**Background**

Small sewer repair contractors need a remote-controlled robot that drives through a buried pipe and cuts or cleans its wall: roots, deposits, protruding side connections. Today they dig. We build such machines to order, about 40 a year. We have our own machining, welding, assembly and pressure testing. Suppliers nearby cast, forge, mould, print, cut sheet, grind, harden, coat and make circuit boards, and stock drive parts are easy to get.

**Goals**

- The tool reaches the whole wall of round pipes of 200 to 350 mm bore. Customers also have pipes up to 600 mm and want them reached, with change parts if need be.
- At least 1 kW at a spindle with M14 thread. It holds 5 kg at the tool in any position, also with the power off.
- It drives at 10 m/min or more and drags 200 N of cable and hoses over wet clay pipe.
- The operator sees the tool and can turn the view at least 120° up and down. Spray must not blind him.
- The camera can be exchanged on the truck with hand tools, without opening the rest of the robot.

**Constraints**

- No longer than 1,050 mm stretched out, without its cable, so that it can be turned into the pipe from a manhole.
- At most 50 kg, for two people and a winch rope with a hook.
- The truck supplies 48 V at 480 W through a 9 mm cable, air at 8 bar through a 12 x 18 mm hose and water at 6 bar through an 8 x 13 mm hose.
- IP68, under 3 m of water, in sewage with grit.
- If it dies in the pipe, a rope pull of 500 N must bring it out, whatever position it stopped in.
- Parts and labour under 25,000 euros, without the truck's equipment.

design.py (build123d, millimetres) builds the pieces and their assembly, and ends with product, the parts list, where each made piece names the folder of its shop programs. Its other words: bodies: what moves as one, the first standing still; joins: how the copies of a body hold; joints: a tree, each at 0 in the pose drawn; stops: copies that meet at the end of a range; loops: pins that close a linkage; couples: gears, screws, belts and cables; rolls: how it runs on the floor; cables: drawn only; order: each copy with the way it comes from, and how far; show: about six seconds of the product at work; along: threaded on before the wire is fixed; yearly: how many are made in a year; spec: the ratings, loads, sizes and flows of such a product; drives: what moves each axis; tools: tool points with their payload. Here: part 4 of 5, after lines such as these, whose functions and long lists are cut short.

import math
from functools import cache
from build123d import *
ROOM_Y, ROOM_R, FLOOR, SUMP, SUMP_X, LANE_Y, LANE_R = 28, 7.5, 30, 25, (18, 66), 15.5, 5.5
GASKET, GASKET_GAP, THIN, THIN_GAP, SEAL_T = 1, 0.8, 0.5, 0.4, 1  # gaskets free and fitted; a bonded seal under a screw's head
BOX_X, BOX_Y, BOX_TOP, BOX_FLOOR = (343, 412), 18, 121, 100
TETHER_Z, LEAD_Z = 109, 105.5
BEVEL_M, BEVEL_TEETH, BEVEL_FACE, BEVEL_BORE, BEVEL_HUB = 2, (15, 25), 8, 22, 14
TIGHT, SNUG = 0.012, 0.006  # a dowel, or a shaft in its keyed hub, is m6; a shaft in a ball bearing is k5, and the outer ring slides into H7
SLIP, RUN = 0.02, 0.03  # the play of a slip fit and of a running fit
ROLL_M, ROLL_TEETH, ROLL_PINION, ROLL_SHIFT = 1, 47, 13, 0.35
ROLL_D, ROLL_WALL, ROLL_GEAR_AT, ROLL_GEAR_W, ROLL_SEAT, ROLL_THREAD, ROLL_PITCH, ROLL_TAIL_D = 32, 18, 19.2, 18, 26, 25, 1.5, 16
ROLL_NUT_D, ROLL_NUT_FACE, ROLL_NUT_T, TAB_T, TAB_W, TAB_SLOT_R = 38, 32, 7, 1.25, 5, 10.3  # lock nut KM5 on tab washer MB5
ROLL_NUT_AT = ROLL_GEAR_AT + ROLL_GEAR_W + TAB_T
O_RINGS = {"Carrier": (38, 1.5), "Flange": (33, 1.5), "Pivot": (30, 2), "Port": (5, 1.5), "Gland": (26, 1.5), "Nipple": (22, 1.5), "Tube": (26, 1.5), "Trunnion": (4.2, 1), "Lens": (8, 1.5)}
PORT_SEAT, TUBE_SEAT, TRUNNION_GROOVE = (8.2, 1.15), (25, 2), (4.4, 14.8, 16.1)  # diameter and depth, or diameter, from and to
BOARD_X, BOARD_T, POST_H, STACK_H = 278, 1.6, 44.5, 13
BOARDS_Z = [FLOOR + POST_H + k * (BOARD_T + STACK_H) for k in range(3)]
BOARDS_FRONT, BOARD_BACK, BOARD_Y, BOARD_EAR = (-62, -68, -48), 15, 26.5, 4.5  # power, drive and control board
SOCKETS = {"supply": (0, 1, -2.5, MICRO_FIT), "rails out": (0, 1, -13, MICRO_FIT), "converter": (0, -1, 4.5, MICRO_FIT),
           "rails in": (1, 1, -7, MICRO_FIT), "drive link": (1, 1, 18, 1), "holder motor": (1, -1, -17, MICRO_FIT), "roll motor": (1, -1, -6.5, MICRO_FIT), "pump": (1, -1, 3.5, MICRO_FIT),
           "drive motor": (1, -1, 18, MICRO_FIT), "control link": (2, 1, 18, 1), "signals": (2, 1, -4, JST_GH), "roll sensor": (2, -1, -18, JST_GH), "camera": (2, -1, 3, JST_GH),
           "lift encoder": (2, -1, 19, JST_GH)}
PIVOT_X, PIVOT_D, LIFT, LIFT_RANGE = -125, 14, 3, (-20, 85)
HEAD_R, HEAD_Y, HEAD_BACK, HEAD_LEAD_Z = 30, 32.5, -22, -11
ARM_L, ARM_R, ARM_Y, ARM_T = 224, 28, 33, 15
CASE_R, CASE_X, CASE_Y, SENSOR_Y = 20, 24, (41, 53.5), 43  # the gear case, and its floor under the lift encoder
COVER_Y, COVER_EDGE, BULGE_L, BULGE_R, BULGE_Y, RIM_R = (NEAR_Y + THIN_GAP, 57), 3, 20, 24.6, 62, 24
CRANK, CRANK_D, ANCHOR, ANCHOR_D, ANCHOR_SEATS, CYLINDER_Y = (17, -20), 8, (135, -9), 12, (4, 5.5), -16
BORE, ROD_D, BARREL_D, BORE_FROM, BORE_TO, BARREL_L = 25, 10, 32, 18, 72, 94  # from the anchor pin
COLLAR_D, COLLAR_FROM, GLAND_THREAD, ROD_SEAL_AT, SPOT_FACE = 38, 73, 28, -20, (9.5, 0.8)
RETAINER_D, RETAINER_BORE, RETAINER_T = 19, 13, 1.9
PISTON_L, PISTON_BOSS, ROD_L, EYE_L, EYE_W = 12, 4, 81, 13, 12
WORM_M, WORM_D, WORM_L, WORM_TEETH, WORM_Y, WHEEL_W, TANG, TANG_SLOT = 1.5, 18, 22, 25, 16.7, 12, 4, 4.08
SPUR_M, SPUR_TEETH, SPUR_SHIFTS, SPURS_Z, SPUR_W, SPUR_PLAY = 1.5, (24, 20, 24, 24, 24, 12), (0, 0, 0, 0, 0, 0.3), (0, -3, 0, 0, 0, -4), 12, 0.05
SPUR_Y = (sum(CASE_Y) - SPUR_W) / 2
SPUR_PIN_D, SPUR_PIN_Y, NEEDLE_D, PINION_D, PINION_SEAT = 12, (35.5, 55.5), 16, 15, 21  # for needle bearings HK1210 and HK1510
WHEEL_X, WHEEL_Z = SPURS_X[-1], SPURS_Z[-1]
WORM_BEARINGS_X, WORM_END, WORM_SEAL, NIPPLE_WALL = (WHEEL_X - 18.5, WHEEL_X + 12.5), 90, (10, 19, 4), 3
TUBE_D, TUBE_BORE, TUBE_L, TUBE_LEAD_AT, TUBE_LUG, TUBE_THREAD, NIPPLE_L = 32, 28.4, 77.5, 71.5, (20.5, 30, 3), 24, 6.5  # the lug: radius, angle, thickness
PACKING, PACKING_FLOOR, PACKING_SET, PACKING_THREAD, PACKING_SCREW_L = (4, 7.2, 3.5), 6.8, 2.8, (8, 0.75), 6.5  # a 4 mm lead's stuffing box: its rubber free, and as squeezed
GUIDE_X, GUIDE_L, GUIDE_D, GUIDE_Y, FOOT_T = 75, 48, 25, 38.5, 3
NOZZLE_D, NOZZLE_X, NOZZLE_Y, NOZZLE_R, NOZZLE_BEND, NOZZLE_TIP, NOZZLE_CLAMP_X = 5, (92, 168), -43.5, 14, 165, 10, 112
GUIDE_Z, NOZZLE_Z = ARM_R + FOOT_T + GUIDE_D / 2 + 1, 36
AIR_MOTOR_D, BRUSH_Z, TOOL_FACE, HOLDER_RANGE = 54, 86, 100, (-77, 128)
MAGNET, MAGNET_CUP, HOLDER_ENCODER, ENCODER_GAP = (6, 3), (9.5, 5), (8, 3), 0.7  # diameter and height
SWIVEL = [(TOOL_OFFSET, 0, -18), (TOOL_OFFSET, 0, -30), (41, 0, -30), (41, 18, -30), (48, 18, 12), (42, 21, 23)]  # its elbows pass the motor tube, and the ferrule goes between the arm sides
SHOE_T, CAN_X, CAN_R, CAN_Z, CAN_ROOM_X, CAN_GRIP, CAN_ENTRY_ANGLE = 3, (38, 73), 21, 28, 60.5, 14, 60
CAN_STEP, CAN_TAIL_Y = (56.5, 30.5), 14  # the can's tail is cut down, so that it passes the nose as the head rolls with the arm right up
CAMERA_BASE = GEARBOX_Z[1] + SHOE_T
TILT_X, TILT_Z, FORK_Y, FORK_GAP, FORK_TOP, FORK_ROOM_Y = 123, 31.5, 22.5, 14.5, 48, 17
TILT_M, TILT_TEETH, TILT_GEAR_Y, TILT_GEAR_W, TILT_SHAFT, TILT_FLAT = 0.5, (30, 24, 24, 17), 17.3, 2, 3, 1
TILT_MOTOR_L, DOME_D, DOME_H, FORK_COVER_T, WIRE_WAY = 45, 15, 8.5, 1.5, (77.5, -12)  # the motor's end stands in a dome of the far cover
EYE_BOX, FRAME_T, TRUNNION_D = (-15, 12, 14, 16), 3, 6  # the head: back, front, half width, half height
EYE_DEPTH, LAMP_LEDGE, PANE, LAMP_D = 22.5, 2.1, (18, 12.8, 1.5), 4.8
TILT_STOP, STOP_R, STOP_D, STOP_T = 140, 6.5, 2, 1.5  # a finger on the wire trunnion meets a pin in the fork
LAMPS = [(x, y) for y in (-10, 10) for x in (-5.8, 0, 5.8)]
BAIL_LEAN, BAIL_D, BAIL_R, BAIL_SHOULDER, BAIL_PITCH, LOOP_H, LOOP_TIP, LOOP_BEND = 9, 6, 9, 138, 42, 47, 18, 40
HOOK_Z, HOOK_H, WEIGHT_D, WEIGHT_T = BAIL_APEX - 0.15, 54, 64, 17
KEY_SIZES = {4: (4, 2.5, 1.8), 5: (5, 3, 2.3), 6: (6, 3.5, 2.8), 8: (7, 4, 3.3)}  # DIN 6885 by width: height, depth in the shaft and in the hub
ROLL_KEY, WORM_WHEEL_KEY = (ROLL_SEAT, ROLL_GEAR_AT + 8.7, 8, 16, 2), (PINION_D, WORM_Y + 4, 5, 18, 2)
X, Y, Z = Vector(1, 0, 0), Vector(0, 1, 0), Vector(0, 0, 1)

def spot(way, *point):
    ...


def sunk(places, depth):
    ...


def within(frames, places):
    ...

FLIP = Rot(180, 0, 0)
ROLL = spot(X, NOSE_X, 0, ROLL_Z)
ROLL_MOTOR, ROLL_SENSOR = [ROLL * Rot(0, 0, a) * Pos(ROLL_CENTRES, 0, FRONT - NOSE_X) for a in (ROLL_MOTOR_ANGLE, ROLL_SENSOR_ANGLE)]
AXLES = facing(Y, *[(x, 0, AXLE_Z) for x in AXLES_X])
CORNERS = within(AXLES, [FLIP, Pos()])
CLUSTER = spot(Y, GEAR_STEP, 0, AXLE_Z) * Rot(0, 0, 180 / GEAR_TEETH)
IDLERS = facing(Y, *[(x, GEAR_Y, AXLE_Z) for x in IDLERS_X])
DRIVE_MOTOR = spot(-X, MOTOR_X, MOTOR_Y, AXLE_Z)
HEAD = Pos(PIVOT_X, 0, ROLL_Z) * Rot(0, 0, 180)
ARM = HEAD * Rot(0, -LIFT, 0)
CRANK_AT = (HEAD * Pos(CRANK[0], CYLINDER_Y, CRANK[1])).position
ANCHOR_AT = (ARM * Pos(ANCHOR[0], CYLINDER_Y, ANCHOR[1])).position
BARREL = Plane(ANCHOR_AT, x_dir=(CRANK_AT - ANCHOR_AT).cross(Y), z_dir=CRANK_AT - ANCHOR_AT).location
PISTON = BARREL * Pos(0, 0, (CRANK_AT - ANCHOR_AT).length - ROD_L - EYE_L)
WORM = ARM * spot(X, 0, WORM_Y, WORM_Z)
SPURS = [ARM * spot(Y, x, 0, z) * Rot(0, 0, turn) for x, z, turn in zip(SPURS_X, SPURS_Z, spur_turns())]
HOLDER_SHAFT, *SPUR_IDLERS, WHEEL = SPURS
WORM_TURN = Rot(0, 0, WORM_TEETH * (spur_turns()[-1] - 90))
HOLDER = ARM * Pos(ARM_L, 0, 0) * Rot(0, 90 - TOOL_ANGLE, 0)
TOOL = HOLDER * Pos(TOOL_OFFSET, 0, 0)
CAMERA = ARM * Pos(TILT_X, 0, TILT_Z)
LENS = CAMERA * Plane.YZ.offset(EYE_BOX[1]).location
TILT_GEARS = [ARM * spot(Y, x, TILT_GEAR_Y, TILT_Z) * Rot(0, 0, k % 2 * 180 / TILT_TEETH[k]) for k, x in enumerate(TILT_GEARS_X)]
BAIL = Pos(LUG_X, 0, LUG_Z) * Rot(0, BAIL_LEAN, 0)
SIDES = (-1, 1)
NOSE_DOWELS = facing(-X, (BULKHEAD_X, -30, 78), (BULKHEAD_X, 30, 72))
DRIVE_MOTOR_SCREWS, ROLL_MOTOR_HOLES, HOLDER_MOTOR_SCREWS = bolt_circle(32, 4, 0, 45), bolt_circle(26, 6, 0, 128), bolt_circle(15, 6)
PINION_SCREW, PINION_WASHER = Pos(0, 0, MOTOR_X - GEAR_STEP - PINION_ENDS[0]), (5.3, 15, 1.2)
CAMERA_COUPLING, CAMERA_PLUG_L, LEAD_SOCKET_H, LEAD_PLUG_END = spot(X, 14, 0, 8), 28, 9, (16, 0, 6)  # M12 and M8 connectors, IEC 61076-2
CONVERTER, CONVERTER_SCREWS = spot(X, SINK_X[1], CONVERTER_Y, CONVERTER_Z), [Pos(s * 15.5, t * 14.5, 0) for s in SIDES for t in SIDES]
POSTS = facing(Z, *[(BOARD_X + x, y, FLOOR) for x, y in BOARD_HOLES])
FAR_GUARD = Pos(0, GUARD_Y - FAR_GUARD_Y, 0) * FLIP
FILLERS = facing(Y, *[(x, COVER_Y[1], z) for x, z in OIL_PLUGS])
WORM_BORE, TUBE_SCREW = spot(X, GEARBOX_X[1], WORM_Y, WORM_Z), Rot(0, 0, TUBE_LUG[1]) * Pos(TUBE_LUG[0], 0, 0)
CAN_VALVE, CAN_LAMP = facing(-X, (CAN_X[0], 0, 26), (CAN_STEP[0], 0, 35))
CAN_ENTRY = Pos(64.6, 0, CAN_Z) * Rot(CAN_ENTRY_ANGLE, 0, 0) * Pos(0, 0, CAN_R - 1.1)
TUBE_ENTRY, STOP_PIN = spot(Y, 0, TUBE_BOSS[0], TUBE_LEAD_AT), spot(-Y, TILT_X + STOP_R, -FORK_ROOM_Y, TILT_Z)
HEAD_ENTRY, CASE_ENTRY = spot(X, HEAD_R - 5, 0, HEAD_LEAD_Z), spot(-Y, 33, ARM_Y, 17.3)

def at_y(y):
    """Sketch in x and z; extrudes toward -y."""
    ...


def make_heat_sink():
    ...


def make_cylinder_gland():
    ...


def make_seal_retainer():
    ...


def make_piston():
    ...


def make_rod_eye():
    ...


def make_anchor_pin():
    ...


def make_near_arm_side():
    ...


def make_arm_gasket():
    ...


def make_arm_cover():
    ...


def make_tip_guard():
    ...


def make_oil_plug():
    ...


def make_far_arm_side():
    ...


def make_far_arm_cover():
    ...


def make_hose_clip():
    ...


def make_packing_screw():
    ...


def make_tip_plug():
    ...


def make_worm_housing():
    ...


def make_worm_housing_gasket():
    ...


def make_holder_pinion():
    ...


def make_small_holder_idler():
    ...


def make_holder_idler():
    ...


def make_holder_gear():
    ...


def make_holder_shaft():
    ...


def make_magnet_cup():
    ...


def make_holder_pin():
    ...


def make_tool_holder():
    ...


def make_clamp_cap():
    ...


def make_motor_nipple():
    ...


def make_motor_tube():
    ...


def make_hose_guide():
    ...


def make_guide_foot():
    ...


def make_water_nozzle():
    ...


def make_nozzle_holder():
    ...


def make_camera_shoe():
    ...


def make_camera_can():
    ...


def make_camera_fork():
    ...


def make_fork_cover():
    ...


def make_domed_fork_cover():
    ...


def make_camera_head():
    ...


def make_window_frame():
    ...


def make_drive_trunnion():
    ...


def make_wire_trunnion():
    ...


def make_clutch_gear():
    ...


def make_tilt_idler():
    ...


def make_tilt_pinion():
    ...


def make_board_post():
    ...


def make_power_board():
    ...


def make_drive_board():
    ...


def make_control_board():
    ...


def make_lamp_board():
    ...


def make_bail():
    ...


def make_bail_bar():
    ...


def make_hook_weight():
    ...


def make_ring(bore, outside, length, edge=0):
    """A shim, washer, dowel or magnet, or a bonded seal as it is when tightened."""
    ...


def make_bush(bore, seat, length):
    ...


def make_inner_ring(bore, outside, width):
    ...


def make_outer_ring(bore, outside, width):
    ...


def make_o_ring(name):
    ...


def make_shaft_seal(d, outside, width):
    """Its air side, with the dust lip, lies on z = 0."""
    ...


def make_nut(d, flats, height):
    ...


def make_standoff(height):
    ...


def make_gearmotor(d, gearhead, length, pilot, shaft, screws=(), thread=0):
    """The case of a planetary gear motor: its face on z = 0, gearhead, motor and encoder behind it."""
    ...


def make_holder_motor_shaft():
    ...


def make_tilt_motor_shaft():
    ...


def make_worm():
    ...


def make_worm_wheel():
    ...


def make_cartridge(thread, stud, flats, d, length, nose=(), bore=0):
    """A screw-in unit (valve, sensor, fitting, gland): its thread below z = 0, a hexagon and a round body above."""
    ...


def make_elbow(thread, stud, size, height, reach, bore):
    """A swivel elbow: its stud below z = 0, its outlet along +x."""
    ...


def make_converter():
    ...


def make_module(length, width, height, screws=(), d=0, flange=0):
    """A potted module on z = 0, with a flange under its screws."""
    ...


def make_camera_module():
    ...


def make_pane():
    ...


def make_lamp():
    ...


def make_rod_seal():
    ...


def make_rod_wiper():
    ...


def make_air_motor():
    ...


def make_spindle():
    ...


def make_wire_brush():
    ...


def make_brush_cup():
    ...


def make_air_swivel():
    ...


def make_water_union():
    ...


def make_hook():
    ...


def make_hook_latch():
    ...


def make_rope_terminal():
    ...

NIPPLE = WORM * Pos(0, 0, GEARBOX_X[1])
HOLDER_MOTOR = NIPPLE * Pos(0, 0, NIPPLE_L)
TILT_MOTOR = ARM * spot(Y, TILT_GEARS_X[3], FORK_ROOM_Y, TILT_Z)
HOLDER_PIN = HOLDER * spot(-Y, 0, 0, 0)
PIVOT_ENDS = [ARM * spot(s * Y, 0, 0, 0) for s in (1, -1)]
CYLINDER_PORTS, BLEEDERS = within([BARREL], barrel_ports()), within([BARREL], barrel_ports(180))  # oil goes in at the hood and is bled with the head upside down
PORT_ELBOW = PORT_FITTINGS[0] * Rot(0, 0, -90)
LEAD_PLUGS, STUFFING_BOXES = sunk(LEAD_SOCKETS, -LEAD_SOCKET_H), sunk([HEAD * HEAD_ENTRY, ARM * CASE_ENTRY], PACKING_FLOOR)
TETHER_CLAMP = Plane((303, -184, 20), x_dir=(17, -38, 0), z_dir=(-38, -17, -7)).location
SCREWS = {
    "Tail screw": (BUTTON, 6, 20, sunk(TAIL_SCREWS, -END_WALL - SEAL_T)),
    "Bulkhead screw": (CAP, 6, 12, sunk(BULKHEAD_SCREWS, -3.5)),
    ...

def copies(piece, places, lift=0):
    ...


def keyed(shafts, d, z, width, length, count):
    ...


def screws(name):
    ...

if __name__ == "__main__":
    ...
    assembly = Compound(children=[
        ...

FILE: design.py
        BARREL * Pos(0, 0, BARREL_L) * make_cylinder_gland(),  # Cylinder gland-1
        BARREL * Pos(0, 0, BARREL_L - 1.25) * make_o_ring("Gland"),  # Gland O-ring-1
        BARREL * Pos(0, 0, BARREL_L + ROD_SEAL_AT + 1) * make_rod_seal(),  # Rod seal-1
        BARREL * Pos(0, 0, BARREL_L + ROD_SEAL_AT - RETAINER_T) * make_seal_retainer(),  # Seal retainer-1
        BARREL * Pos(0, 0, BARREL_L) * make_rod_wiper(),  # Rod wiper-1
        *copies(make_ring(5.7, 9, SEAL_T), BLEEDERS),  # Bleed screw seal
        *copies(make_elbow(5, 4.5, 8, 8.3, 10, 2.2), [CYLINDER_PORTS[1], PORT_ELBOW]),  # Oil elbow
        PISTON * make_piston(),  # Piston-1
        PISTON * Pos(0, 0, 6.5) * make_ring(17.5, BORE + 0.8, 3, 0.8),  # Piston seal-1
        PISTON * Pos(0, 0, ROD_L + EYE_L) * make_rod_eye(),  # Rod eye-1

        ARM * make_near_arm_side(),  # Near arm side-1
        ARM * make_far_arm_side(),  # Far arm side-1
        ARM * make_far_arm_cover(),  # Far arm cover-1
        ARM * make_hose_clip(),  # Hose clip-1
        ARM * at_y(COVER_Y[0] + 0.05).location * make_arm_gasket(),  # Arm gasket-1
        ARM * make_arm_cover(),  # Arm cover-1
        *copies(make_tip_guard(), [ARM, ARM * FAR_GUARD]),  # Tip guard
        *copies(make_oil_plug(), [ARM * p * Rot(0, 0, 70) for p in FILLERS], 1.5),  # Oil plug
        *copies(make_ring(12.2, 15.9, 1.5), within([ARM], FILLERS)),  # Oil plug ring
        *copies(make_bush(14, 16, 10), PIVOT_ENDS, ARM_Y),  # Pivot bush
        *copies(make_ring(14.2, 26, 0.45), PIVOT_ENDS, HEAD_Y),  # Pivot washer
        ARM * spot(Y, 0, SENSOR_Y, 0) * make_module(20, 20, 12, (-14, 14), 3, 5),  # Lift encoder-1
        ARM * spot(Y, ARM_L, CASE_Y[1] + ENCODER_GAP, 0) * make_ring(0, *HOLDER_ENCODER),  # Holder encoder-1
        ARM * spot(Y, ANCHOR[0], 0, ANCHOR[1]) * make_anchor_pin(),  # Anchor pin-1
        ARM * make_worm_housing(),  # Worm housing-1
        ARM * at_y(ARM_Y + 0.05).location * make_worm_housing_gasket(),  # Worm housing gasket-1
        *copies(make_ring(0, 4 + TIGHT, 14, 0.4), NOSE_DOWELS, -7),  # Dowel
        WORM * WORM_TURN * Pos(0, 0, WHEEL_X) * make_worm(),  # Worm-1
        WORM * Pos(0, 0, WORM_BEARINGS_X[0]) * make_inner_ring(10, 22, 6),  # Rear worm bearing inner-1
        WORM * Pos(0, 0, WORM_BEARINGS_X[0]) * make_outer_ring(10, 22, 6),  # Rear worm bearing outer-1
        WORM * Pos(0, 0, WORM_BEARINGS_X[1]) * make_inner_ring(10, 22, 6),  # Front worm bearing inner-1
        WORM * Pos(0, 0, WORM_BEARINGS_X[1]) * make_outer_ring(10, 22, 6),  # Front worm bearing outer-1
        NIPPLE * make_motor_nipple(),  # Motor nipple-1
        WORM * Pos(0, 0, WORM_BEARINGS_X[1] + 6.5 + WORM_SEAL[2]) * FLIP * make_shaft_seal(*WORM_SEAL),  # Worm seal-1
        HOLDER_MOTOR * FLIP * make_gearmotor(28, 27, 69, 10, 8, HOLDER_MOTOR_SCREWS, 2),  # Holder motor-1
        HOLDER_MOTOR * WORM_TURN * FLIP * make_holder_motor_shaft(),  # Holder motor shaft-1
        NIPPLE * make_motor_tube(),  # Motor tube-1
        NIPPLE * Pos(0, 0, -1) * make_o_ring("Nipple"),  # Nipple O-ring-1
        NIPPLE * Pos(0, 0, 2.2) * make_o_ring("Tube"),  # Tube O-ring-1
        *copies(make_ring(*PACKING), STUFFING_BOXES, (PACKING_SET - PACKING[2]) / 2),  # Lead packing
        *copies(make_packing_screw(), STUFFING_BOXES, PACKING_SET),  # Packing screw
        WHEEL * Pos(0, 0, WORM_Y) * make_worm_wheel(),  # Worm wheel-1
        WHEEL * make_holder_pinion(),  # Holder pinion-1
        *keyed([WHEEL], *WORM_WHEEL_KEY),  # Worm wheel key
        WHEEL * Pos(0, 0, WORM_Y - WHEEL_W / 2 - 6.3) * make_bush(10, 12, 6),  # Worm wheel bush-1
        WHEEL * Pos(0, 0, CASE_Y[0] - 10) * make_bush(PINION_D + SLIP, PINION_SEAT, 10),  # Pinion bearing-1
        SPUR_IDLERS[0] * Pos(0, 0, SPUR_Y) * make_small_holder_idler(),  # Small holder idler-1
        *copies(make_holder_idler(), SPUR_IDLERS[1:], SPUR_Y),  # Holder idler
        *copies(make_bush(SPUR_PIN_D + RUN, NEEDLE_D, 10), SPUR_IDLERS, SPUR_Y + 1),  # Holder idler bearing
        *copies(make_ring(0, SPUR_PIN_D, SPUR_PIN_Y[1] - SPUR_PIN_Y[0], 0.4), SPUR_IDLERS, SPUR_PIN_Y[0]),  # Holder idler pin
        HOLDER_SHAFT * Pos(0, 0, SPUR_Y) * make_holder_gear(),  # Holder gear-1
        HOLDER_SHAFT * make_holder_shaft(),  # Holder shaft-1
        HOLDER_SHAFT * Pos(0, 0, SPUR_Y + SPUR_W - MAGNET_CUP[1]) * make_magnet_cup(),  # Magnet cup-1
        HOLDER_SHAFT * Pos(0, 0, ARM_Y + 0.1) * make_shaft_seal(18, 24, 2.9),  # Holder seal-1
        HOLDER_SHAFT * Pos(0, 0, CASE_Y[0] - 5) * make_bush(18, 20, 5),  # Holder bush-1
        HOLDER_SHAFT * Pos(0, 0, HEAD_Y) * make_ring(18.2, 40, 0.4),  # Near holder washer-1
        HOLDER_PIN * Pos(0, 0, HEAD_Y) * make_ring(12.2, 40, 0.4),  # Far holder washer-1
        HOLDER_PIN * make_holder_pin(),  # Holder pin-1
        HOLDER_PIN * Pos(0, 0, ARM_Y) * make_shaft_seal(12, 18, 2.9),  # Holder pin seal-1
        HOLDER_PIN * Pos(0, 0, ARM_Y + 3) * make_inner_ring(12, 21, 5),  # Holder bearing inner-1
        HOLDER_PIN * Pos(0, 0, ARM_Y + 3) * make_outer_ring(12, 21, 5),  # Holder bearing outer-1
        HOLDER_PIN * Pos(0, 0, ARM_Y + ARM_T) * make_tip_plug(),  # Tip plug-1
        ARM * spot(X, GUIDE_X, GUIDE_Y, GUIDE_Z) * make_hose_guide(),  # Hose guide-1
        ARM * make_guide_foot(),  # Guide foot-1
        ARM * Pos(NOZZLE_X[0], NOZZLE_Y, NOZZLE_Z) * make_water_nozzle(),  # Water nozzle-1
        ARM * make_nozzle_holder(),  # Nozzle holder-1
        ARM * spot(X, NOZZLE_X[0] - 24, NOZZLE_Y, NOZZLE_Z) * make_water_union(),  # Water union-1

        HOLDER * make_tool_holder(),  # Tool holder-1
        HOLDER * make_clamp_cap(),  # Clamp cap-1
        TOOL * make_air_motor(),  # Air motor-1
        HOLDER * make_air_swivel(),  # Air swivel-1
        TOOL * make_spindle(),  # Air motor spindle-1
        TOOL * Pos(0, 0, BRUSH_Z) * make_wire_brush(),  # Wire brush-1
        TOOL * Pos(0, 0, BRUSH_Z) * make_brush_cup(),  # Brush cup-1

        ARM * make_camera_shoe(),  # Camera shoe-1
        ARM * make_camera_can(),  # Camera can-1
        ARM * CAN_ENTRY * make_cartridge(8, 5, 11, 10, 13, bore=5),  # Can gland-1
        ARM * CAN_VALVE * make_cartridge(5, 5, 8, 6, 6),  # Camera fill valve-1
        ARM * CAN_LAMP * Pos(0, 0, CAN_STEP[0] - CAN_ROOM_X - 1) * make_lamp(),  # Pressure lamp-1
        *copies(make_module(10, 10, 8), [ARM * Pos(67, 3.5, CAMERA_BASE + 3), Pos(20, -19, FLOOR)]),  # Pressure switch
        ARM * make_camera_fork(),  # Camera fork-1
        ARM * at_y(FORK_Y + FORK_COVER_T).location * make_fork_cover(),  # Fork cover-1
        ARM * at_y(-FORK_Y).location * make_domed_fork_cover(),  # Domed fork cover-1
        TILT_MOTOR * make_gearmotor(11.95, 22, TILT_MOTOR_L, 0, TILT_SHAFT),  # Tilt motor-1

        TILT_GEARS[3] * make_tilt_motor_shaft(),  # Tilt motor shaft-1
        TILT_GEARS[3] * make_tilt_pinion(),  # Tilt pinion-1
        *copies(make_tilt_idler(), TILT_GEARS[1:3]),  # Tilt idler
        *copies(make_ring(0, 2, 8, 0.2), TILT_GEARS[1:3], -2.9),  # Tilt idler pin
        TILT_GEARS[0] * make_clutch_gear(),  # Clutch gear-1
        TILT_GEARS[0] * Pos(0, 0, TILT_GEAR_W) * make_ring(4.3, 9, 0.5),  # Clutch wave washer-1
        TILT_GEARS[0] * Pos(0, 0, TILT_GEAR_W + 0.6) * make_nut(4, 7, 2.2),  # Clutch nut-1
        CAMERA * spot(Y, 0, 0, 0) * make_drive_trunnion(),  # Drive trunnion-1
        CAMERA * spot(-Y, 0, 0, 0) * make_wire_trunnion(),  # Wire trunnion-1
        ARM * STOP_PIN * Pos(0, 0, -2.4) * make_ring(0, STOP_D, 6, 0.2),  # Tilt stop pin-1
        *copies(make_o_ring("Trunnion"), [CAMERA * spot(s * Y, 0, 0, 0) for s in SIDES], sum(TRUNNION_GROOVE[1:]) / 2),  # Trunnion O-ring
        LENS * make_camera_head(),  # Camera head-1
        LENS * Pos(0, 0, -EYE_DEPTH) * make_camera_module(),  # Camera module-1
        LENS * Pos(0, 0, -LAMP_LEDGE) * make_lamp_board(),  # Lamp board-1
        LENS * Pos(0, 0, -0.5) * make_o_ring("Lens"),  # Lens O-ring-1
        *copies(make_ring(0, LAMP_D - 0.1, FRAME_T, 0.2), [LENS * Pos(lamp) for lamp in LAMPS]),  # Lamp lens
        LENS * Pos(0, 0, 0.1) * make_pane(),  # Camera window-1
        LENS * make_window_frame(),  # Window frame-1

        Pos() * make_heat_sink(),  # Heat sink-1
        CONVERTER * make_converter(),  # Converter-1
        *copies(make_board_post(), POSTS),  # Board post
        *copies(make_standoff(STACK_H), within([Pos(0, 0, z - FLOOR + BOARD_T) for z in BOARDS_Z[:2]], POSTS)),  # Board standoff
        Pos(BOARD_X, 0, BOARDS_Z[0]) * make_power_board(),  # Power board-1
        Pos(BOARD_X, 0, BOARDS_Z[1]) * make_drive_board(),  # Drive board-1
        Pos(BOARD_X, 0, BOARDS_Z[2]) * make_control_board(),  # Control board-1

        BAIL * make_bail(),  # Bail-1
        BAIL * spot(Y, 0, 0, BAIL_SHOULDER - 7) * make_bail_bar(),  # Bail bar-1
        BAIL * Pos(0, 0, HOOK_Z) * make_hook(),  # Hook-1
        BAIL * Pos(0, 0, HOOK_Z) * make_hook_latch(),  # Hook latch-1
        BAIL * Pos(0, 0, HOOK_Z + HOOK_H) * make_hook_weight(),  # Hook weight-1
        BAIL * Pos(0, 0, HOOK_Z + HOOK_H + WEIGHT_T) * make_rope_terminal(),  # Rope terminal-1

        *screws("Tail screw"),  # Tail screw
        *screws("Bulkhead screw"),  # Bulkhead screw
        *screws("Nose screw"),  # Nose screw
        *screws("Roll motor screw"),  # Roll motor screw
        *screws("Flange screw"),  # Flange screw
        *screws("Carrier screw"),  # Carrier screw
        *screws("Axle screw"),  # Axle screw
        *screws("Wheel cap screw"),  # Wheel cap screw
        *screws("Wheel flat screw"),  # Wheel flat screw
        *screws("Drive motor screw"),  # Drive motor screw
        *screws("Bracket screw"),  # Bracket screw
        *screws("Pinion screw"),  # Pinion screw
        *screws("Toe screw"),  # Toe screw
        *screws("Gear guard screw"),  # Gear guard screw
        *screws("Heat sink screw"),  # Heat sink screw
        *screws("Converter screw"),  # Converter screw
        *screws("Board screw"),  # Board screw
        *screws("Pump screw"),  # Pump screw
        *screws("Gallery plug"),  # Gallery plug
        *screws("Port block screw"),  # Port block screw
        *screws("Short hood screw"),  # Short hood screw
        *screws("Long hood screw"),  # Long hood screw
        *screws("Hood tie screw"),  # Hood tie screw
        *screws("Hood plate screw"),  # Hood plate screw
        *screws("Blanking screw"),  # Blanking screw
        *screws("Bleed screw"),  # Bleed screw
        *screws("Box screw"),  # Box screw
        *screws("Lid screw"),  # Lid screw
        *screws("Cheek screw"),  # Cheek screw
        *screws("Side block screw"),  # Side block screw
        *screws("Strap screw"),  # Strap screw
        *screws("Holder motor screw"),  # Holder motor screw
        *screws("Worm housing screw"),  # Worm housing screw
        *screws("Tube screw"),  # Tube screw
        *screws("Tenon screw"),  # Tenon screw
        *screws("Bridge screw"),  # Bridge screw
        *screws("Clip screw"),  # Clip screw
        *screws("Far cover screw"),  # Far cover screw
        *screws("Anchor screw"),  # Anchor screw
        *screws("Lift sensor screw"),  # Lift sensor screw
        *screws("Cover screw"),  # Cover screw
        *screws("Guard screw"),  # Guard screw
        *screws("Far guard screw"),  # Far guard screw
        *screws("Guide screw"),  # Guide screw
        *screws("Nozzle screw"),  # Nozzle screw
        *screws("Clamp screw"),  # Clamp screw
        *screws("Shoe screw"),  # Shoe screw
        *screws("Fork screw"),  # Fork screw
        *screws("Can screw"),  # Can screw
        *screws("Fork cover screw"),  # Fork cover screw
        *screws("Frame screw"),  # Frame screw
    ])


# ---------------------------------------------------------------- product
BRASS, BRONZE, ALU, STAINLESS, SHEET, GEAR_STEEL = "brass C360", "phosphor bronze", "aluminium 6061-T6", "stainless steel 303", "stainless steel 304", "case-hardening steel 16MnCr5"
BLACK, BRIGHT = "black anodised", "stainless steel"
MADE = {
    (BRASS, "brass"): ["Board post", "Motor bracket", "Heat sink", "Magnet cup", "Manifold", "Sensor pinion", "Tilt pinion", "Tilt idler", "Clutch gear"],
    (BRONZE, "bronze"): ["Bulkhead", "Nose", "Tail", "Junction box", "Bearing carrier", "Spacer", "Hub", "Head", "Port block", "Cylinder barrel", "Cylinder gland", "Seal retainer",
                            "Worm housing", "Motor nipple", "Tool holder", "Clamp cap", "Rod eye", "Hose clip", "Hood plate"],  # sewage would leach and crack brass
    (BRONZE, "black paint"): ["Housing", "Hood", "Motor tube", "Near side block", "Far side block"],
    (ALU, "aluminium"): ["Near arm side", "Far arm side", "Arm cover", "Far arm cover", "Tip plug"],
    (ALU, BLACK): ["Camera can", "Camera fork", "Camera head", "Window frame", "Fork cover", "Domed fork cover", "Box lid"],
    ("aluminium 5052-H32", "aluminium"): ["Name plate"],
    (STAINLESS, BRIGHT): ["Strap washer", "Axle cap", "Wheel flange", "Oil plug", "Packing screw", "Drive trunnion", "Wire trunnion"],
    (SHEET, BRIGHT): ["Cheek", "Tip guard", "Hose guide", "Guide foot", "Water nozzle", "Nozzle holder", "Camera shoe", "Bail", "Bail bar"],  # the bail's rod is cold drawn
    ("free-cutting steel 11SMnPb30", "zinc steel"): ["Hook weight"],
    (GEAR_STEEL, "steel"): ["Axle gear", "Idler gear", "Drive gear", "Roll gear", "Holder pinion", "Holder idler", "Small holder idler", "Holder gear"],
    ("stainless steel 316", BRIGHT): ["Pivot shaft"],
    ("stainless steel 420", BRIGHT): ["Axle", "Idler pin", "Bevel shaft", "Roll shaft", "Piston", "Anchor pin", "Holder shaft", "Holder pin"],  # bought as tempered bar, with a yield of 600 MPa or more
    ("rubber NR", "black rubber"): ["Tyre"],
    ("PA12", "grey plastic"): ["Gear guard"],
    ("rubber NBR", "#2f8f78 rubber"): ["Hood gasket", "End gasket"],
    ("rubber NBR", "grey rubber"): ["Arm gasket", "Lid gasket", "Nose gasket", "Worm housing gasket"],
    ("leather", "#7a3b28 leather"): ["Strap"],
    ("FR4", "green"): ["Power board", "Drive board", "Control board", "Lamp board"],
}


def thread(d, pitch, place, z0, z1, male=False):
    return {"male": male, "d": d, "pitch": pitch, "from": list((place * Pos(0, 0, z0)).position), "to": list((place * Pos(0, 0, z1)).position)}


def stud(d, pitch, z0, z1):
    return [thread(d, pitch, Pos(), z0, z1, True)]


def sockets(d, pitch, places, depth):
    return [thread(d, pitch, p, 0, -depth) for p in places]


def unit(name, material, finish, grams, threads=None):
    return {"bought": name, "material": material, "finish": finish, "grams": grams, **({"threads": threads} if threads else {})}


def bush(size, grams):
    return unit(f"wrapped composite bush {size}", "mild steel strip with sintered bronze and PTFE lining", "tin-plated steel", grams)


def key(width, length):
    height = KEY_SIZES[width][0]
    return unit(f"parallel key DIN6885 A {width} x {height} x {length}, steel C45", "steel C45", "steel", round(width * height * length * 0.0072, 1))


PLANNED_THREADS = {
    "Roll shaft": stud(ROLL_THREAD, ROLL_PITCH, ROLL_NUT_AT, ROLL_NUT_AT + ROLL_NUT_T),
    "Cylinder barrel": sockets(GLAND_THREAD, 1, [Pos(0, 0, BARREL_L - 2.5)], 8),
    "Cylinder gland": stud(GLAND_THREAD, 1, -2.5, -9),
    "Piston": stud(6, 1, ROD_L + 1.5, ROD_L + 7.5),
    "Rod eye": sockets(6, 1, [Pos(0, 0, -EYE_L) * FLIP], 9),
    "Arm cover": sockets(12, 1, FILLERS, COVER_Y[1] - CASE_Y[1]),
    "Oil plug": stud(12, 1, -1.5, -5),
    "Worm housing": sockets(TUBE_THREAD, 1, sunk([WORM_BORE], TUBE_SEAT[1]), 6),
    "Motor nipple": stud(TUBE_THREAD, 1, -2, -6.5),
    "Board post": stud(5, 0.8, -1.3, -6),
    "Drive trunnion": stud(4, 0.7, TILT_GEAR_Y + TILT_GEAR_W, TILT_GEAR_Y + TILT_GEAR_W + 2.9),
    "Housing": sockets(5, 0.8, POSTS, 7.3),
    "Packing screw": stud(*PACKING_THREAD, 1, PACKING_SCREW_L),
    "Head": sockets(*PACKING_THREAD, [HEAD_ENTRY], PACKING_FLOOR - 2.3),
    "Near arm side": sockets(*PACKING_THREAD, [CASE_ENTRY], PACKING_FLOOR - 2.3),
}
DRIVE_UNIT = "planetary gear motor 42 mm, brushed 24 V 150 W with suppression, 113:1, 62 rpm, 15 N m, encoder"
ROLL_UNIT = "planetary gear motor 32 mm high torque, brushed 24 V 30 W with suppression, 500:1, 11 rpm, 12 N m, hardened pinion m1 z13"
HOLDER_UNIT = "planetary gear motor 28 x 69, two stages 35:1, ironless brushed motor 26 x 42, 24 V 30 W with suppression, 150 rpm, 1.5 N m"  # a third of the time; at rest the worm holds the cut
TILT_UNIT = "planetary gear motor 12 x 45, brushed 12 V 1 W with suppression, 1024:1, 13 rpm, 0.17 N m, encoder"
AIR_UNIT = "vane air motor 1.3 kW, 12000 rpm free, 2 N m, M14 spindle, non-return valve"
POT_UNIT, BRUSH_UNIT = "ten-turn potentiometer 10 k, 4 mm shaft", "knotted wire bevel brush 70 mm, M14"
HOOK_UNIT = "load hook with safety latch and M8 shank, 250 kg"
BOUGHT = {
    "Drive motor": unit(DRIVE_UNIT, "steel", "blackened steel", 930, sockets(4, 0.7, DRIVE_MOTOR_SCREWS, 8.8)),
    "Drive motor shaft": unit(DRIVE_UNIT, "steel", "steel", 30, sockets(5, 0.8, [PINION_SCREW], 10.5)),
    "Roll motor": unit(ROLL_UNIT, "steel", "blackened steel", 420, sockets(3, 0.5, ROLL_MOTOR_HOLES, 6.6)),
    "Roll motor pinion": unit(ROLL_UNIT, "hardened steel", "steel", 30),
    "Holder motor": unit(HOLDER_UNIT, "steel", "blackened steel", 210, sockets(2, 0.4, HOLDER_MOTOR_SCREWS, 4.4)),
    "Holder motor shaft": unit(HOLDER_UNIT, "steel", "steel", 8),
    "Tilt motor": unit(TILT_UNIT, "steel", "steel", 25),
    "Tilt motor shaft": unit(TILT_UNIT, "steel", "steel", 0.7),
    "Air motor": unit(AIR_UNIT, "stainless steel", "black paint", 1050, sockets(16.66, 1.337, [Pos(0, 0, SWIVEL[0][2]) * FLIP], 12)),
    "Air motor spindle": unit(AIR_UNIT, "stainless steel", BRIGHT, 60, stud(14, 2, BRUSH_Z, TOOL_FACE - 2)),
    "Wire brush": unit(BRUSH_UNIT, "stainless steel", "dark grey steel", 90),
    "Brush cup": unit(BRUSH_UNIT, "steel", "zinc steel", 50, sockets(14, 2, [FLIP], 10)),
    "Air swivel": unit("swivel elbow set G3/8 with hose tail, 16 bar", "brass", "nickel", 170, [thread(16.66, 1.337, Pos(SWIVEL[0]), 0, 9, True)]),
    "Roll potentiometer": unit(POT_UNIT, "PBT", "blue plastic", 20, stud(10, 1, 0, -8)),
    "Roll potentiometer shaft": unit(POT_UNIT, "stainless steel", "steel", 2),
    "Lift encoder": unit("potted Hall angle encoder, absolute, 5 V", "PBT", "black plastic", 12),
    "Holder encoder": unit("potted Hall angle encoder 8 x 3, absolute, 5 V", "PBT", "black plastic", 0.4),
    "Bevel wheel": unit("straight bevel gear m2, 25 teeth, hardened, bore 22 with two keyways", "hardened steel", "steel", 80),
    "Bevel pinion": unit("straight bevel gear m2, 15 teeth, hardened, bore 12 with two keyways, hub ground to 20", "hardened steel", "steel", 46),
    "Worm": unit("worm shaft m1.5, one start, 18 pitch diameter, case-hardened and ground, ends machined to order", "hardened steel", "steel", 56),
    "Worm wheel": unit("throated worm wheel m1.5, 25 teeth, CuSn12Ni, bore 15 with two keyways", "bronze", "bronze", 135),
    "Roll nut": unit("slotted lock nut KM5, M25 x 1.5, DIN 981", "steel", "steel", 28, sockets(ROLL_THREAD, ROLL_PITCH, [FLIP], ROLL_NUT_T)),
    "Roll tab washer": unit("tab washer MB5, DIN 5406", "steel", "steel", 6),
    "Pinion bearing": unit("needle roller bearing with steel shell, 15 x 21 x 10", "hardened steel", "steel", 9),
    "Holder idler bearing": unit("needle roller bearing with steel shell, 12 x 16 x 10", "hardened steel", "steel", 4.6),
    "Holder idler pin": unit("hardened and ground dowel pin 12 h6 x 20", "hardened steel", "steel", 17.6),
    "Hydraulic pump": unit("reversible micro piston pump with suction shuttle valve, 24 V 30 W motor, 0.14 l/min, 100 bar, flange with O-rings", "steel", "blackened steel", 150),
    "Check valve": unit("double pilot-operated check valve cartridge M14 x 1.5, 210 bar", "stainless steel", BRIGHT, 38, stud(14, 1.5, 0, -7)),
    "Relief valve": unit("press-in relief valve insert 6 x 16, set to 80 bar", "stainless steel", BRIGHT, 2.8),
    "Relief plug": unit("screw plug DIN 906 M8 x 1", "stainless steel", BRIGHT, 2.5, stud(8, 1, 0, -8)),
    "Oil reservoir": unit("bladder reservoir 18 ml, filled", "aluminium", "aluminium", 45, stud(14, 1.5, 0, -7)),
    "Oil fill valve": unit("oil fill check valve M5 with cap and sealing ring", "stainless steel", BRIGHT, 3, stud(5, 0.8, 0, -9)),
    "Oil fitting": unit("microbore hose fitting M5, 250 bar", "stainless steel", BRIGHT, 5, stud(5, 0.8, 0, -4)),
    "Oil elbow": unit("microbore hose elbow M5, 250 bar", "stainless steel", BRIGHT, 5, stud(5, 0.8, 0, -4.5)),
    "Converter": unit("encased non-isolated step-down module, wide sixteenth brick with baseplate, 48 V to 24 V, 20 A, 480 W, 97.5%", "aluminium", "black anodised", 50),
    "Terminal strip": unit("terminal strip, 6 poles, 16 A, self-adhesive foot", "PA6", "grey plastic", 6),
    "Tether gland": unit("cable gland M16 x 1.5, IP68, with bend guard", "stainless steel", BRIGHT, 55, stud(16, 1.5, 0, -8)),
    "Lead gland": unit("cable gland M10 x 1, IP68", "brass", "nickel", 6, stud(10, 1, 0, -5)),
    "Can gland": unit("cable gland M8 x 1 for 3.5 to 5 mm, IP68", "brass", "black paint", 7, stud(8, 1, 0, -5)),
    "Camera socket": unit("angled bulkhead socket M12, 12 poles, keyed, IP68, with O-ring", "brass", "black paint", 18, stud(12, 1, 0, -6) + [thread(12, 1, CAMERA_COUPLING, 0, -6, True)]),
    "Camera plug": unit("moulded cable plug M12, 12 poles, keyed, IP68", "TPU", "black plastic", 12, sockets(12, 1, [Pos(0, 0, -6) * FLIP], 6)),
    "Lead socket": unit("bulkhead socket M8, 4 poles, 4 A, keyed, IP68, with O-ring", "stainless steel", BRIGHT, 5, stud(8, 0.5, 0, -5) + stud(8, 1, LEAD_SOCKET_H - 4, LEAD_SOCKET_H)),
    "Lead plug": unit("moulded angled cable plug M8, 4 poles, 4 A, keyed, IP68", "TPU", "black plastic", 4, sockets(8, 1, [Pos(0, 0, -4) * FLIP], 4)),
    "Fill valve": unit("gas fill valve M10 x 1 with cap", "brass", "nickel", 8, stud(10, 1, 0, -6)),
    "Camera fill valve": unit("gas fill valve M5 with cap", "brass", "nickel", 2.5, stud(5, 0.8, 0, -5)),
    "Tether clamp": unit("strain relief clamp for 9 mm cable, with eye", "brass", "brass", 82),
    "Lead eye": unit("eye screw M3, stainless", "stainless steel", BRIGHT, 0.8, stud(3, 0.5, 0.2, -6)),
    "Tow eye": unit("eye bolt M6, stainless", "stainless steel", BRIGHT, 22, stud(6, 1, 0, -10)),
    "Air plug": unit("quick coupling plug with crimp ferrule for 12 x 18 hose", "stainless steel", "zinc steel", 50),
    "Water coupling": unit("quick coupling socket with ferrule for 8 x 13 hose", "brass", "brass", 60),
    "Water union": unit("hose tail 8 to 5 mm tube with hose clip", "stainless steel", BRIGHT, 18),
    "Hook": unit(HOOK_UNIT, "stainless steel", BRIGHT, 48, stud(8, 1.25, HOOK_H, HOOK_H + 8)),
    "Hook latch": unit(HOOK_UNIT, "stainless steel", BRIGHT, 2),
    "Rope terminal": unit("swaged wire rope terminal M8", "stainless steel", BRIGHT, 14, stud(8, 1.25, 0, -8)),
    "Camera module": unit("CCD camera module 1/3 inch, 600 lines, 12 V 1 W, with lens", "plastic", "black plastic", 8),
    "Camera window": unit("toughened glass pane 18 x 12.8 x 1.5", "glass", "clear", 0.9),
    "Lamp lens": unit("collimator lens 4.7 x 3 for a 2835 LED, 60 degrees", "polycarbonate", "clear", 0.06),
    "Pressure switch": unit("absolute pressure switch 1.2 bar, 12 V", "PBT", "black plastic", 1.5),  # one in the camera and one in the carriage, each filled to 1.5 bar absolute
    "Pressure lamp": unit("indicator LED 3 mm, 12 V with resistor", "plastic", "green plastic", 0.2),
    "Board standoff": unit("hexagon standoff M4 x 13, male and female", "brass", "nickel", 4.5, stud(4, 0.7, 0, -6) + sockets(4, 0.7, [Pos(0, 0, STACK_H)], 7)),
    "Axle seal": unit("rotary shaft seal 20 x 35 x 7, type AS, nbr", "rubber", "black rubber", 10),
    "Roll seal": unit("rotary shaft seal 32 x 42 x 5, type AS, nbr", "rubber", "black rubber", 7),
    "Worm seal": unit("rotary shaft seal 10 x 19 x 4, nbr", "rubber", "black rubber", 2),
    "Holder seal": unit("rotary shaft seal 18 x 24 x 3, nbr", "rubber", "black rubber", 1.7),
    "Holder pin seal": unit("rotary shaft seal 12 x 18 x 3, nbr", "rubber", "black rubber", 1.3),
    "Piston seal": unit("compact piston seal 25 x 17.5 x 3.2, double-acting, nbr, 250 bar", "rubber", "black rubber", 0.9),
    "Rod seal": unit("U-cup rod seal 10 x 18 x 5, nbr, 160 bar", "rubber", "black rubber", 0.8),
    "Rod wiper": unit("press-in rod wiper seal 10 x 16 x 3, nbr", "rubber", "black rubber", 0.7),
    "Lead packing": unit("gland sealing insert 4 x 7.2 x 3.5, nbr", "rubber", "black rubber", 0.12),
    "Small screw seal": unit("bonded seal M4, 4.5 x 7 x 1, nitrile, 400 bar", "stainless steel", BRIGHT, 0.14),
    **dict.fromkeys(["Nose screw seal", "Bleed screw seal"], unit("bonded seal M5, 5.7 x 9 x 1, nitrile, 400 bar", "stainless steel", BRIGHT, 0.23)),
    "Tail screw seal": unit("bonded seal M6, 6.7 x 11 x 1, nitrile, 400 bar", "stainless steel", BRIGHT, 0.34),
    "Crank pin": unit("hardened pull dowel pin 8 m6 x 32 with air flat, stainless, ISO 8735", "hardened stainless steel", BRIGHT, 10.9, sockets(5, 0.8, [FLIP], 8)),
    "Oil plug ring": unit("flat sealing ring DIN 7603 12 x 16 x 1.5, copper, for M12", "copper", "copper", 1.2),
    "Idler bush": bush("18 x 20 x 10", 4.5), "Drive gear bush": bush("10 x 12 x 10", 2.6), "Worm wheel bush": bush("10 x 12 x 6", 1.5), "Holder bush": bush("18 x 20 x 5", 2.2),
    "Front roll bush": bush("32 x 36 x 12", 19), "Pinion bush": bush("20 x 22 x 10", 5), "Rear roll bush": bush("16 x 18 x 10", 4), "Pivot bush": bush("14 x 16 x 10", 3.5),
    "Axle key": key(6, 14), "Roll key": key(8, 16), "Bevel key": key(6, 12), "Worm wheel key": key(5, 18), "Pinion key": key(4, 20),
    "Axle shim": unit("shim washer 20 x 24 x 1", "steel", "steel", 1), "Gear shim": unit("shim washer DIN988 10 x 16 x 1", "steel", "steel", 1),
    "Idler shim": unit("shim washer DIN988 18 x 25 x 1", "steel", "steel", 1.8),
    "Roll shim": unit("shim washer DIN988 32 x 45 x 1", "steel", "steel", 6.1),  # picked at assembly to leave the head 0.1 to 0.2 of end float
    "Near holder washer": unit("thrust washer 18 x 40 x 0.4, bronze", "bronze", "bronze", 3.5), "Far holder washer": unit("thrust washer 12 x 40 x 0.4, bronze", "bronze", "bronze", 4),
    "Roll thrust washer": unit("thrust washer 32 x 58 x 1, filled PTFE", "PTFE", "grey plastic", 4),
    "Pinion washer": unit("large washer ISO 7093 for M5, 5.3 x 15 x 1.2", "stainless steel", BRIGHT, 1.4),
    "Pivot washer": unit("thrust washer 14 x 26 x 0.45, filled PTFE", "PTFE", "grey plastic", 0.4),
    **{f"{name} {ring}": {"bought": f"BEARING {size}"} for ring in ("inner", "outer") for name, size in (("Axle bearing", 6804), ("Holder bearing", 6801))},
    **{f"{end} worm bearing {ring}": unit("angular contact ball bearing 7900 A5, 10 x 22 x 6, 25 degrees", "hardened steel", "steel", grams)
       for end in ("Rear", "Front") for ring, grams in (("inner", 3), ("outer", 7))},
    **{f"{name} O-ring": {"bought": f"ORING {bore}x{cord}"} for name, (bore, cord) in O_RINGS.items()},
    **{name: {"bought": size} for name, size in (
        ("Dowel", "ISO2338 4x14"), ("Hood dowel", "ISO2338 4x12"), ("Bracket dowel", "ISO2338 4x20"), ("Tilt idler pin", "ISO2338 2x8"), ("Tilt stop pin", "ISO2338 2x6"), ("Sensor magnet", "MAGNET 6x3"),
        ("Clutch wave washer", "DIN137 M4"), ("Clutch nut", "ISO4035 M4"))},
    **{name: {"bought": f"{standard} M{d}x{length}", "material": "stainless steel", "finish": BRIGHT} for name, (standard, d, length, _) in SCREWS.items()},
}
COUNT = {name: len(screw[3]) for name, screw in SCREWS.items()} | {
    **dict.fromkeys(["Cheek", "Strap", "Drive gear bush", "Trunnion O-ring", "Oil plug", "Oil plug ring", "Pivot bush", "Pivot washer", "Tilt idler pin", "Bracket dowel",
                     "Dowel", "Tip guard", "Pivot O-ring", "Bevel key", "Roll key", "Worm wheel key", "Pinion key", "Bleed screw seal", "Relief valve", "Relief plug"], 2),
    "Strap washer": 4, "Board post": 4, "Nose screw seal": 4, "Tail screw seal": 3, "Holder idler pin": 4, "Lamp lens": len(LAMPS)}


def every(names):
    """All copies of the pieces in a list of names; a name with a number is that one copy."""
    names = names.split(", ") if isinstance(names, str) else names
    return [copy for name in names for copy in ([name] if name[-1].isdigit() else [f"{name}-{k + 1}" for k in range(COUNT.get(name, 1))])]


def share(names, k, count=1):
    """The k-th lot of count copies."""
    return [f"{name}-{k * count + i + 1}" for name in names.split(", ") for i in range(count)]


def way(frame, local=Z):
    return (frame * Pos(local)).position - frame.position


def put(names, direction=None, travel=60, **more):
    return {"put": [names] if names[0] == "@" else every(names), **({"from": list(direction), "travel": travel} if direction is not None else {}), **more}


def in_turn(names, direction, travel=60):
    return [put(name, direction, travel) for name in (names.split(", ") if isinstance(names, str) else names)]


def lowered(names, *last_move):
    """Lowered into the housing, then moved into place."""
    return put(names, path=[list(last_move), [0, 0, 110]])


def group(name, *steps):
    return {"group": name, "steps": list(steps)}


def hinge(name, on, moves, frame, axis=None, **more):
    return {"name": name, "type": "hinge", "on": on, "moves": moves, "at": list(frame.position), "axis": list(way(frame) if axis is None else axis), **more}


def stroke(lift):
    """How far the piston goes out to set the arm at that angle above level."""
    return round((CRANK_AT - (HEAD * Rot(0, -lift, 0) * Pos(ANCHOR[0], CYLINDER_Y, ANCHOR[1])).position).length - (CRANK_AT - ANCHOR_AT).length, 2)


def geared(follows, drive, ratio, follower, driver):
    return {"follows": follows, "drive": drive, "ratio": ratio, "between": [follower, driver]}


def joined(how, *pairs):
    return [[copy, every(other)[0], how] for names, other in pairs for copy in every(names)]


FRAMES = {"carriage": Pos(), "head": HEAD, "arm": ARM, "air motor": HOLDER, "camera": CAMERA, "hook": BAIL * Pos(0, 0, HOOK_Z)}


def line(d, finish, *runs):
    """A cable or hose through runs of (body, point, point, ...), each in its body's frame; a point may end in its direction."""
    stops = [(body, (FRAMES[body] * Pos(p[:3])).position, way(FRAMES[body], Vector(p[3])) if p[3:] else None) for body, *points in runs for p in points]
    legs = [(b[1] - a[1]) for a, b in zip(stops, stops[1:])]
    smooth = [a / a.length**2 + b / b.length**2 for a, b in zip(legs[:1] + legs, legs + legs[-1:])]
    return {"d": d, "finish": finish, "through": [[body, list(p), list((heading if given is None else given).normalized())] for (body, p, given), heading in zip(stops, smooth)]}


def mouth(frame, local, body="carriage", into=False):
    """A line's end at a fitting."""
    frame = FRAMES[body].inverse() * frame
    heading = way(frame, X if local[0] else Z)
    return (*(frame * Pos(local)).position, -heading if into else heading)


def plug(name, into=True):
    """A lead's end in a board's socket."""
    board, edge, y, height = SOCKETS[name]
    return BOARD_X + (BOARD_BACK if edge > 0 else BOARDS_FRONT[board]), y, BOARDS_Z[board] + BOARD_T + height, X * (-edge if into else edge)


def inside(d, *points):
    return line(d, LEAD, ("carriage", *points))


def coil(d, finish, path, radius, turns):
    """A wire wound round a path on the carriage."""
    quarters = 4 * turns
    return line(d, finish, ("carriage", *[tuple((path.location_at(k / quarters, frame_method=FrameMethod.CORRECTED) * Rot(0, 0, 90 * k) * Pos(radius, 0)).position) for k in range(quarters + 1)]))


def flow(medium, bar, inlet, outlet, bore):
    return {"of": medium, "bar": bar, "in": list(inlet.position), "out": list(outlet.position), "bore": bore}


def both_keys(name, shaft):
    return [put(f"{name}-1", way(shaft, X), 15), put(f"{name}-2", way(shaft, -X), 15)]


def axle_body(k):
    return share("Axle, Axle gear, Axle key, Axle shim", k) + share("Axle bearing inner, Wheel flange, Spacer, Axle cap, Axle screw, Hub, Tyre", k, 2) + share("Wheel cap screw, Wheel flat screw", k, 6)


def axle_steps(k):
    steps = [group(f"axle {k + 1}", put(share("Axle", k)), put(share("Axle key", k), X)), put(f"@axle {k + 1}", -Y, 130), put(share("Axle shim", k), Y)]
    for n, out in ((2 * k, -Y), (2 * k + 1, Y)):
        steps += [put(share("Axle bearing inner, Axle bearing outer", n), out),
                  group(f"carrier {n + 1}", put(share("Bearing carrier", n)), put(share("Axle seal", n), out), put(share("Carrier O-ring", n), -out)),
                  put(f"@carrier {n + 1}", out), put(share("Carrier screw", n, 4), out)]
    return steps


def wheel_steps(n):
    out = way(CORNERS[n])
    return [*in_turn(share("Wheel flange, Axle cap, Axle screw, Spacer", n), out),
            group(f"wheel {n + 1}", put(share("Hub", n)), put(share("Tyre", n), out)), put(f"@wheel {n + 1}", out), put(share("Wheel cap screw, Wheel flat screw", n, 3), out)]


AHEAD, UP, STROKE, HOSE_TAIL = way(ARM, X), way(ARM), way(BARREL), (Vector(SWIVEL[-2]) - Vector(SWIVEL[-1])).normalized()
HOSE, GREEN, LEAD = "#dcdccb plastic", "#4fc244 plastic", "black rubber"
CAMERA_LEAD, CAN_SPLICE = (-49, 21, 141.5, (-8, 1.2, -0.8)), tuple((CAN_ENTRY * Pos(0, 0, -10)).position)
HOOD_LEADS = [(182, 9, 89, -Z), (204, -11.5, 96, Z)]
TETHER_GUARD = Edge.make_spline([(520, -50, 126), (506, -76, 118), (465, -105, 92), (399, -137, 61), (347, -162, 38), TETHER_CLAMP.position])
TETHER = [(BOX_X[1] + 24, 0, TETHER_Z, X), (497, -17, 114), *[(*TETHER_GUARD @ (k / 10), TETHER_GUARD % (k / 10)) for k in range(11)]]
TRAIN = [("front axle", "Axle gear-1"), ("drive gear", "Drive gear-1"), *[(f"idler {k}", f"Idler gear-{k}") for k in (1, 2, 3, 4)], ("rear axle", "Axle gear-2")]
HOLDER_TRAIN = [("tool holder", "Holder gear-1"), ("holder idler 1", "Small holder idler-1"), *[(f"holder idler {k + 1}", f"Holder idler-{k}") for k in (1, 2, 3)], ("worm wheel", "Holder pinion-1")]
TILT_TRAIN = [("camera tilt", "Clutch gear-1"), ("tilt idler 1", "Tilt idler-1"), ("tilt idler 2", "Tilt idler-2"), ("tilt motor", "Tilt pinion-1")]

product = {
    "name": "Tethered sewer milling robot",
    "yearly": 40,
    "pieces": {name: {"folder": name.lower().replace(" ", "_"), "material": material, "finish": finish, **({"threads": PLANNED_THREADS[name]} if name in PLANNED_THREADS else {})}
               for (material, finish), names in MADE.items() for name in names} | BOUGHT,
    "bodies": {
        "carriage": ["Housing-1"],
        "front axle": axle_body(0),
        "rear axle": axle_body(1),
        "drive gear": every("Drive gear, Drive gear bush, Bevel key, Bevel wheel"),
        **{f"idler {k + 1}": share("Idler gear, Idler bush", k) for k in range(4)},
        "drive motor": every("Drive motor shaft, Pinion key, Bevel pinion, Pinion washer, Pinion screw"),
        "head": every("Head, Roll shaft, Flange screw, Roll thrust washer, Roll key, Roll gear, Roll shim, Roll tab washer, Roll nut, Pivot shaft, Pivot washer, Sensor magnet-1, Crank pin, "
                      "Flange O-ring, Pivot O-ring, Lead packing-1, Packing screw-1"),
        "roll motor": ["Roll motor pinion-1"],
        "roll sensor": every("Roll potentiometer shaft, Sensor pinion"),
        "arm": every("Near arm side, Far arm side, Arm gasket, Arm cover, Cover screw, Tip guard, Guard screw, Oil plug, Oil plug ring, Pivot bush, Lift encoder, Lift sensor screw, Anchor pin, "
                     "Anchor screw, Worm housing, Worm housing screw, Bridge screw, Far guard screw, Blanking screw-3, Blanking screw-4, Rear worm bearing outer, Front worm bearing outer, Motor nipple, Holder motor, "
                     "Holder motor screw, Motor tube, Tube screw, Can gland, Worm wheel bush, Pinion bearing, Holder idler pin, Holder bush, Holder encoder, Holder seal, Holder bearing outer, "
                     "Tip plug, Hose guide, Guide foot, Guide screw, Water nozzle, Nozzle holder, Nozzle screw, Water union, Camera shoe, Shoe screw, Camera can, Can screw, Pressure lamp, "
                     "Pressure switch-1, Camera fill valve, Camera fork, Fork screw, Fork cover, Domed fork cover, Fork cover screw, Tilt motor, Tilt idler pin, Tilt stop pin, Lead packing-2, Packing screw-2, "
                     "Nipple O-ring, Tube O-ring, Worm housing gasket, Holder pin seal, Worm seal, Lead socket-2, Lead plug-2, Far arm cover, Far cover screw, Hose clip, Clip screw"),
        "cylinder": every("Cylinder barrel, Cylinder gland, Gland O-ring, Rod seal, Seal retainer, Rod wiper, Bleed screw, Bleed screw seal, Oil fitting-1, Oil elbow-1"),
        "piston": every("Piston, Piston seal, Rod eye"),
        "worm": every("Worm, Rear worm bearing inner, Front worm bearing inner, Holder motor shaft"),
        "worm wheel": every("Holder pinion, Worm wheel, Worm wheel key"),
        **{name: [gear, f"Holder idler bearing-{k}"] for k, (name, gear) in enumerate(HOLDER_TRAIN[1:-1], 1)},
        "holder": every("Tool holder, Holder shaft, Tenon screw, Holder gear, Magnet cup, Sensor magnet-2, Near holder washer, Far holder washer, Holder pin, Holder bearing inner, Clamp cap, Clamp screw"),
        "air motor": every("Air motor, Air swivel"),
        "spindle": every("Air motor spindle, Brush cup, Wire brush"),
        "camera": every("Camera head, Camera module, Lamp board, Lens O-ring, Lamp lens, Camera window, Window frame, Frame screw, Drive trunnion, Wire trunnion, Trunnion O-ring, "
                        "Clutch gear, Clutch wave washer, Clutch nut"),
        "tilt idler 1": ["Tilt idler-1"],
        "tilt idler 2": ["Tilt idler-2"],
        "tilt motor": every("Tilt motor shaft, Tilt pinion"),
        "bail": every("Bail, Bail bar"),
        "hook": every("Hook, Hook latch, Hook weight, Rope terminal"),
    },
    "joins": [
        *joined("press", ("Hood dowel, Bracket dowel, Bevel shaft, Idler pin-1, Idler pin-2, Idler pin-3, Idler pin-4", "Housing"), *[share("Idler bush, Idler gear", k) for k in range(4)],
                *[share("Axle seal, Bearing carrier", n) for n in range(4)],
                *[(share("Axle bearing inner", k, 2), share("Axle", k)) for k in range(2)], ("Drive gear bush, Bevel wheel", "Drive gear"),
                ("Front roll bush, Roll seal", "Nose"), ("Rear roll bush, Dowel", "Bulkhead"), ("Rod wiper, Seal retainer", "Cylinder gland"),
                ("Pivot shaft, Crank pin", "Head"), ("Pivot bush-1, Pinion bearing, Holder idler pin, Holder bush, Holder seal, Anchor pin", "Near arm side"),
                ("Pivot bush-2, Holder pin seal, Tip plug", "Far arm side"), ("Worm wheel bush", "Worm housing"), ("Front worm bearing inner", "Worm"),
                *[(f"Holder idler bearing-{k}", gear) for k, (_, gear) in enumerate(HOLDER_TRAIN[1:-1], 1)],
                ("Pinion bush", "Motor bracket"), ("Relief valve", "Manifold"), ("Worm seal", "Motor nipple"), ("Holder pin", "Tool holder"), ("Holder bearing inner", "Holder pin"),
                ("Drive trunnion, Wire trunnion", "Camera head")),
        *joined("overmould", *[share("Tyre, Hub", n) for n in range(4)]),
        *joined("glue", ("Name plate", "Nose"), ("End gasket", "Bulkhead"), ("Terminal strip", "Junction box"), ("Sensor magnet-1", "Pivot shaft"), ("Magnet cup", "Holder shaft"),
                ("Sensor magnet-2", "Magnet cup"), ("Holder encoder", "Arm cover"), ("Tilt motor, Tilt idler pin, Tilt stop pin", "Camera fork"), ("Pressure switch-2", "Housing"),
                ("Pressure lamp, Pressure switch-1", "Camera can"), ("Camera module, Lamp board", "Camera head"), ("Camera window, Lamp lens", "Window frame"),
                ("Sensor pinion", "Roll potentiometer shaft"), ("Tilt pinion", "Tilt motor shaft")),
        *joined("glue", ("Camera can, Fork cover, Domed fork cover", "Camera fork"), ("Window frame", "Camera head"), ("Far arm cover", "Far arm side")),  # screwed down on a flange sealant that can be parted
        *joined("crimp", ("Wire brush", "Brush cup"), ("Water union", "Water nozzle")),  # the union grips with a cutting ring
        *joined("weld", ("Bail bar", "Bail"), ("Hose guide", "Guide foot"), ("Water nozzle", "Nozzle holder")),  # TIG
    ],
    "joints": [
        *[hinge(name, "carriage", name, frame) for (name, _), frame in zip(TRAIN, [AXLES[0], CLUSTER, *IDLERS, AXLES[1]])],
        hinge("drive motor", "carriage", "drive motor", DRIVE_MOTOR),
        hinge("head roll", "carriage", "head", ROLL, range=[-210, 210]),
        hinge("roll motor", "carriage", "roll motor", ROLL_MOTOR),
        hinge("roll sensor", "carriage", "roll sensor", ROLL_SENSOR),
        hinge("arm lift", "head", "arm", HEAD, Y),  # the cylinder's stroke gives it LIFT_RANGE
        hinge("cylinder anchor", "arm", "cylinder", BARREL, Y),
        {"name": "lift cylinder", "type": "slide", "on": "cylinder", "moves": "piston", "at": list(PISTON.position), "axis": list(STROKE),
         "range": [stroke(angle) for angle in LIFT_RANGE]},
        hinge("tool holder", "arm", "holder", HOLDER, way(HOLDER, Y), range=list(HOLDER_RANGE)),  # the controller's limits with this tool, read by the absolute encoder; empty, it turns all round
        *[hinge(name, "arm", name, frame) for (name, _), frame in zip(HOLDER_TRAIN[1:], SPURS[1:])],
        hinge("worm", "arm", "worm", WORM * Pos(0, 0, WHEEL_X)),
        hinge("motor clamp", "holder", "air motor", TOOL, range=[-65.5, 21], holds_by=["Clamp cap-1", "Air motor-1"]),  # turned by hand to suit the hose, then clamped
        hinge("spindle", "air motor", "spindle", TOOL * Pos(0, 0, BRUSH_Z)),
        hinge("camera tilt", "arm", "camera", CAMERA, Y, range=[-TILT_STOP, TILT_STOP]),
        *[hinge(name, "arm", name, frame, Y) for (name, _), frame in zip(TILT_TRAIN[1:], TILT_GEARS[1:])],
        hinge("bail", "carriage", "bail", BAIL, Y, slack=True),  # the winch rope holds it up
        hinge("hook", "bail", "hook", BAIL * Pos(0, 0, HOOK_Z), Y, slack=True),
    ],
    "stops": [{"joint": "camera tilt", "at": s * TILT_STOP, "between": ["Wire trunnion-1", "Tilt stop pin-1"]} for s in SIDES],
    "loops": [{"between": ["piston", "head"], "at": list(CRANK_AT), "axis": [0, 1, 0]}],
    "couples": [
        *[geared(name, drive, -1, gear, driver) for (drive, driver), (name, gear) in zip(TRAIN, TRAIN[1:])],
        geared("drive motor", "drive gear", BEVEL_TEETH[1] / BEVEL_TEETH[0], "Bevel pinion-1", "Bevel wheel-1"),
        geared("roll motor", "head roll", -ROLL_TEETH / ROLL_PINION, "Roll motor pinion-1", "Roll gear-1"),
        geared("roll sensor", "head roll", -ROLL_TEETH / ROLL_PINION, "Sensor pinion-1", "Roll gear-1"),
        *[geared(name, drive, -a / b, gear, driver) for (drive, driver), (name, gear), a, b in zip(HOLDER_TRAIN, HOLDER_TRAIN[1:], SPUR_TEETH, SPUR_TEETH[1:])],
        geared("worm", "worm wheel", WORM_TEETH, "Worm-1", "Worm wheel-1"),
        *[geared(name, drive, -a / b, gear, driver) for (drive, driver), (name, gear), a, b in zip(TILT_TRAIN, TILT_TRAIN[1:], TILT_TEETH, TILT_TEETH[1:])],
    ],
    "rolls": {"along": [-1, 0, 0], "wheels": [["front axle", "Tyre-1", "Tyre-2"], ["rear axle", "Tyre-3", "Tyre-4"]], "driven_by": "front axle"},

    "drives": [
        {"joint": "front axle", "by": ["Drive motor-1", "Drive motor shaft-1"], "rated": 21, "peak": 31, "speed": 220},
        {"joint": "head roll", "by": ["Roll motor-1", "Roll motor pinion-1"], "rated": 41, "peak": 60, "speed": 18},
        {"joint": "lift cylinder", "by": ["Cylinder barrel-1", "Piston-1"], "rated": 2900, "peak": 3900, "speed": 4.7},  # lifting at 60 and 80 bar; it pulls 16% less
        {"joint": "tool holder", "by": ["Holder motor-1", "Holder motor shaft-1"], "rated": 30, "peak": 40, "speed": 18},
        {"joint": "spindle", "by": ["Air motor-1", "Air motor spindle-1"], "rated": 2, "peak": 4, "speed": 72000},
        {"joint": "camera tilt", "by": ["Tilt motor-1", "Tilt motor shaft-1"], "rated": 0.25, "peak": 0.35, "speed": 45},
    ],
    "tools": [{"on": "Brush cup-1", "at": list((TOOL * Pos(0, 0, BRUSH_Z + 10)).position), "payload_kg": 5}],
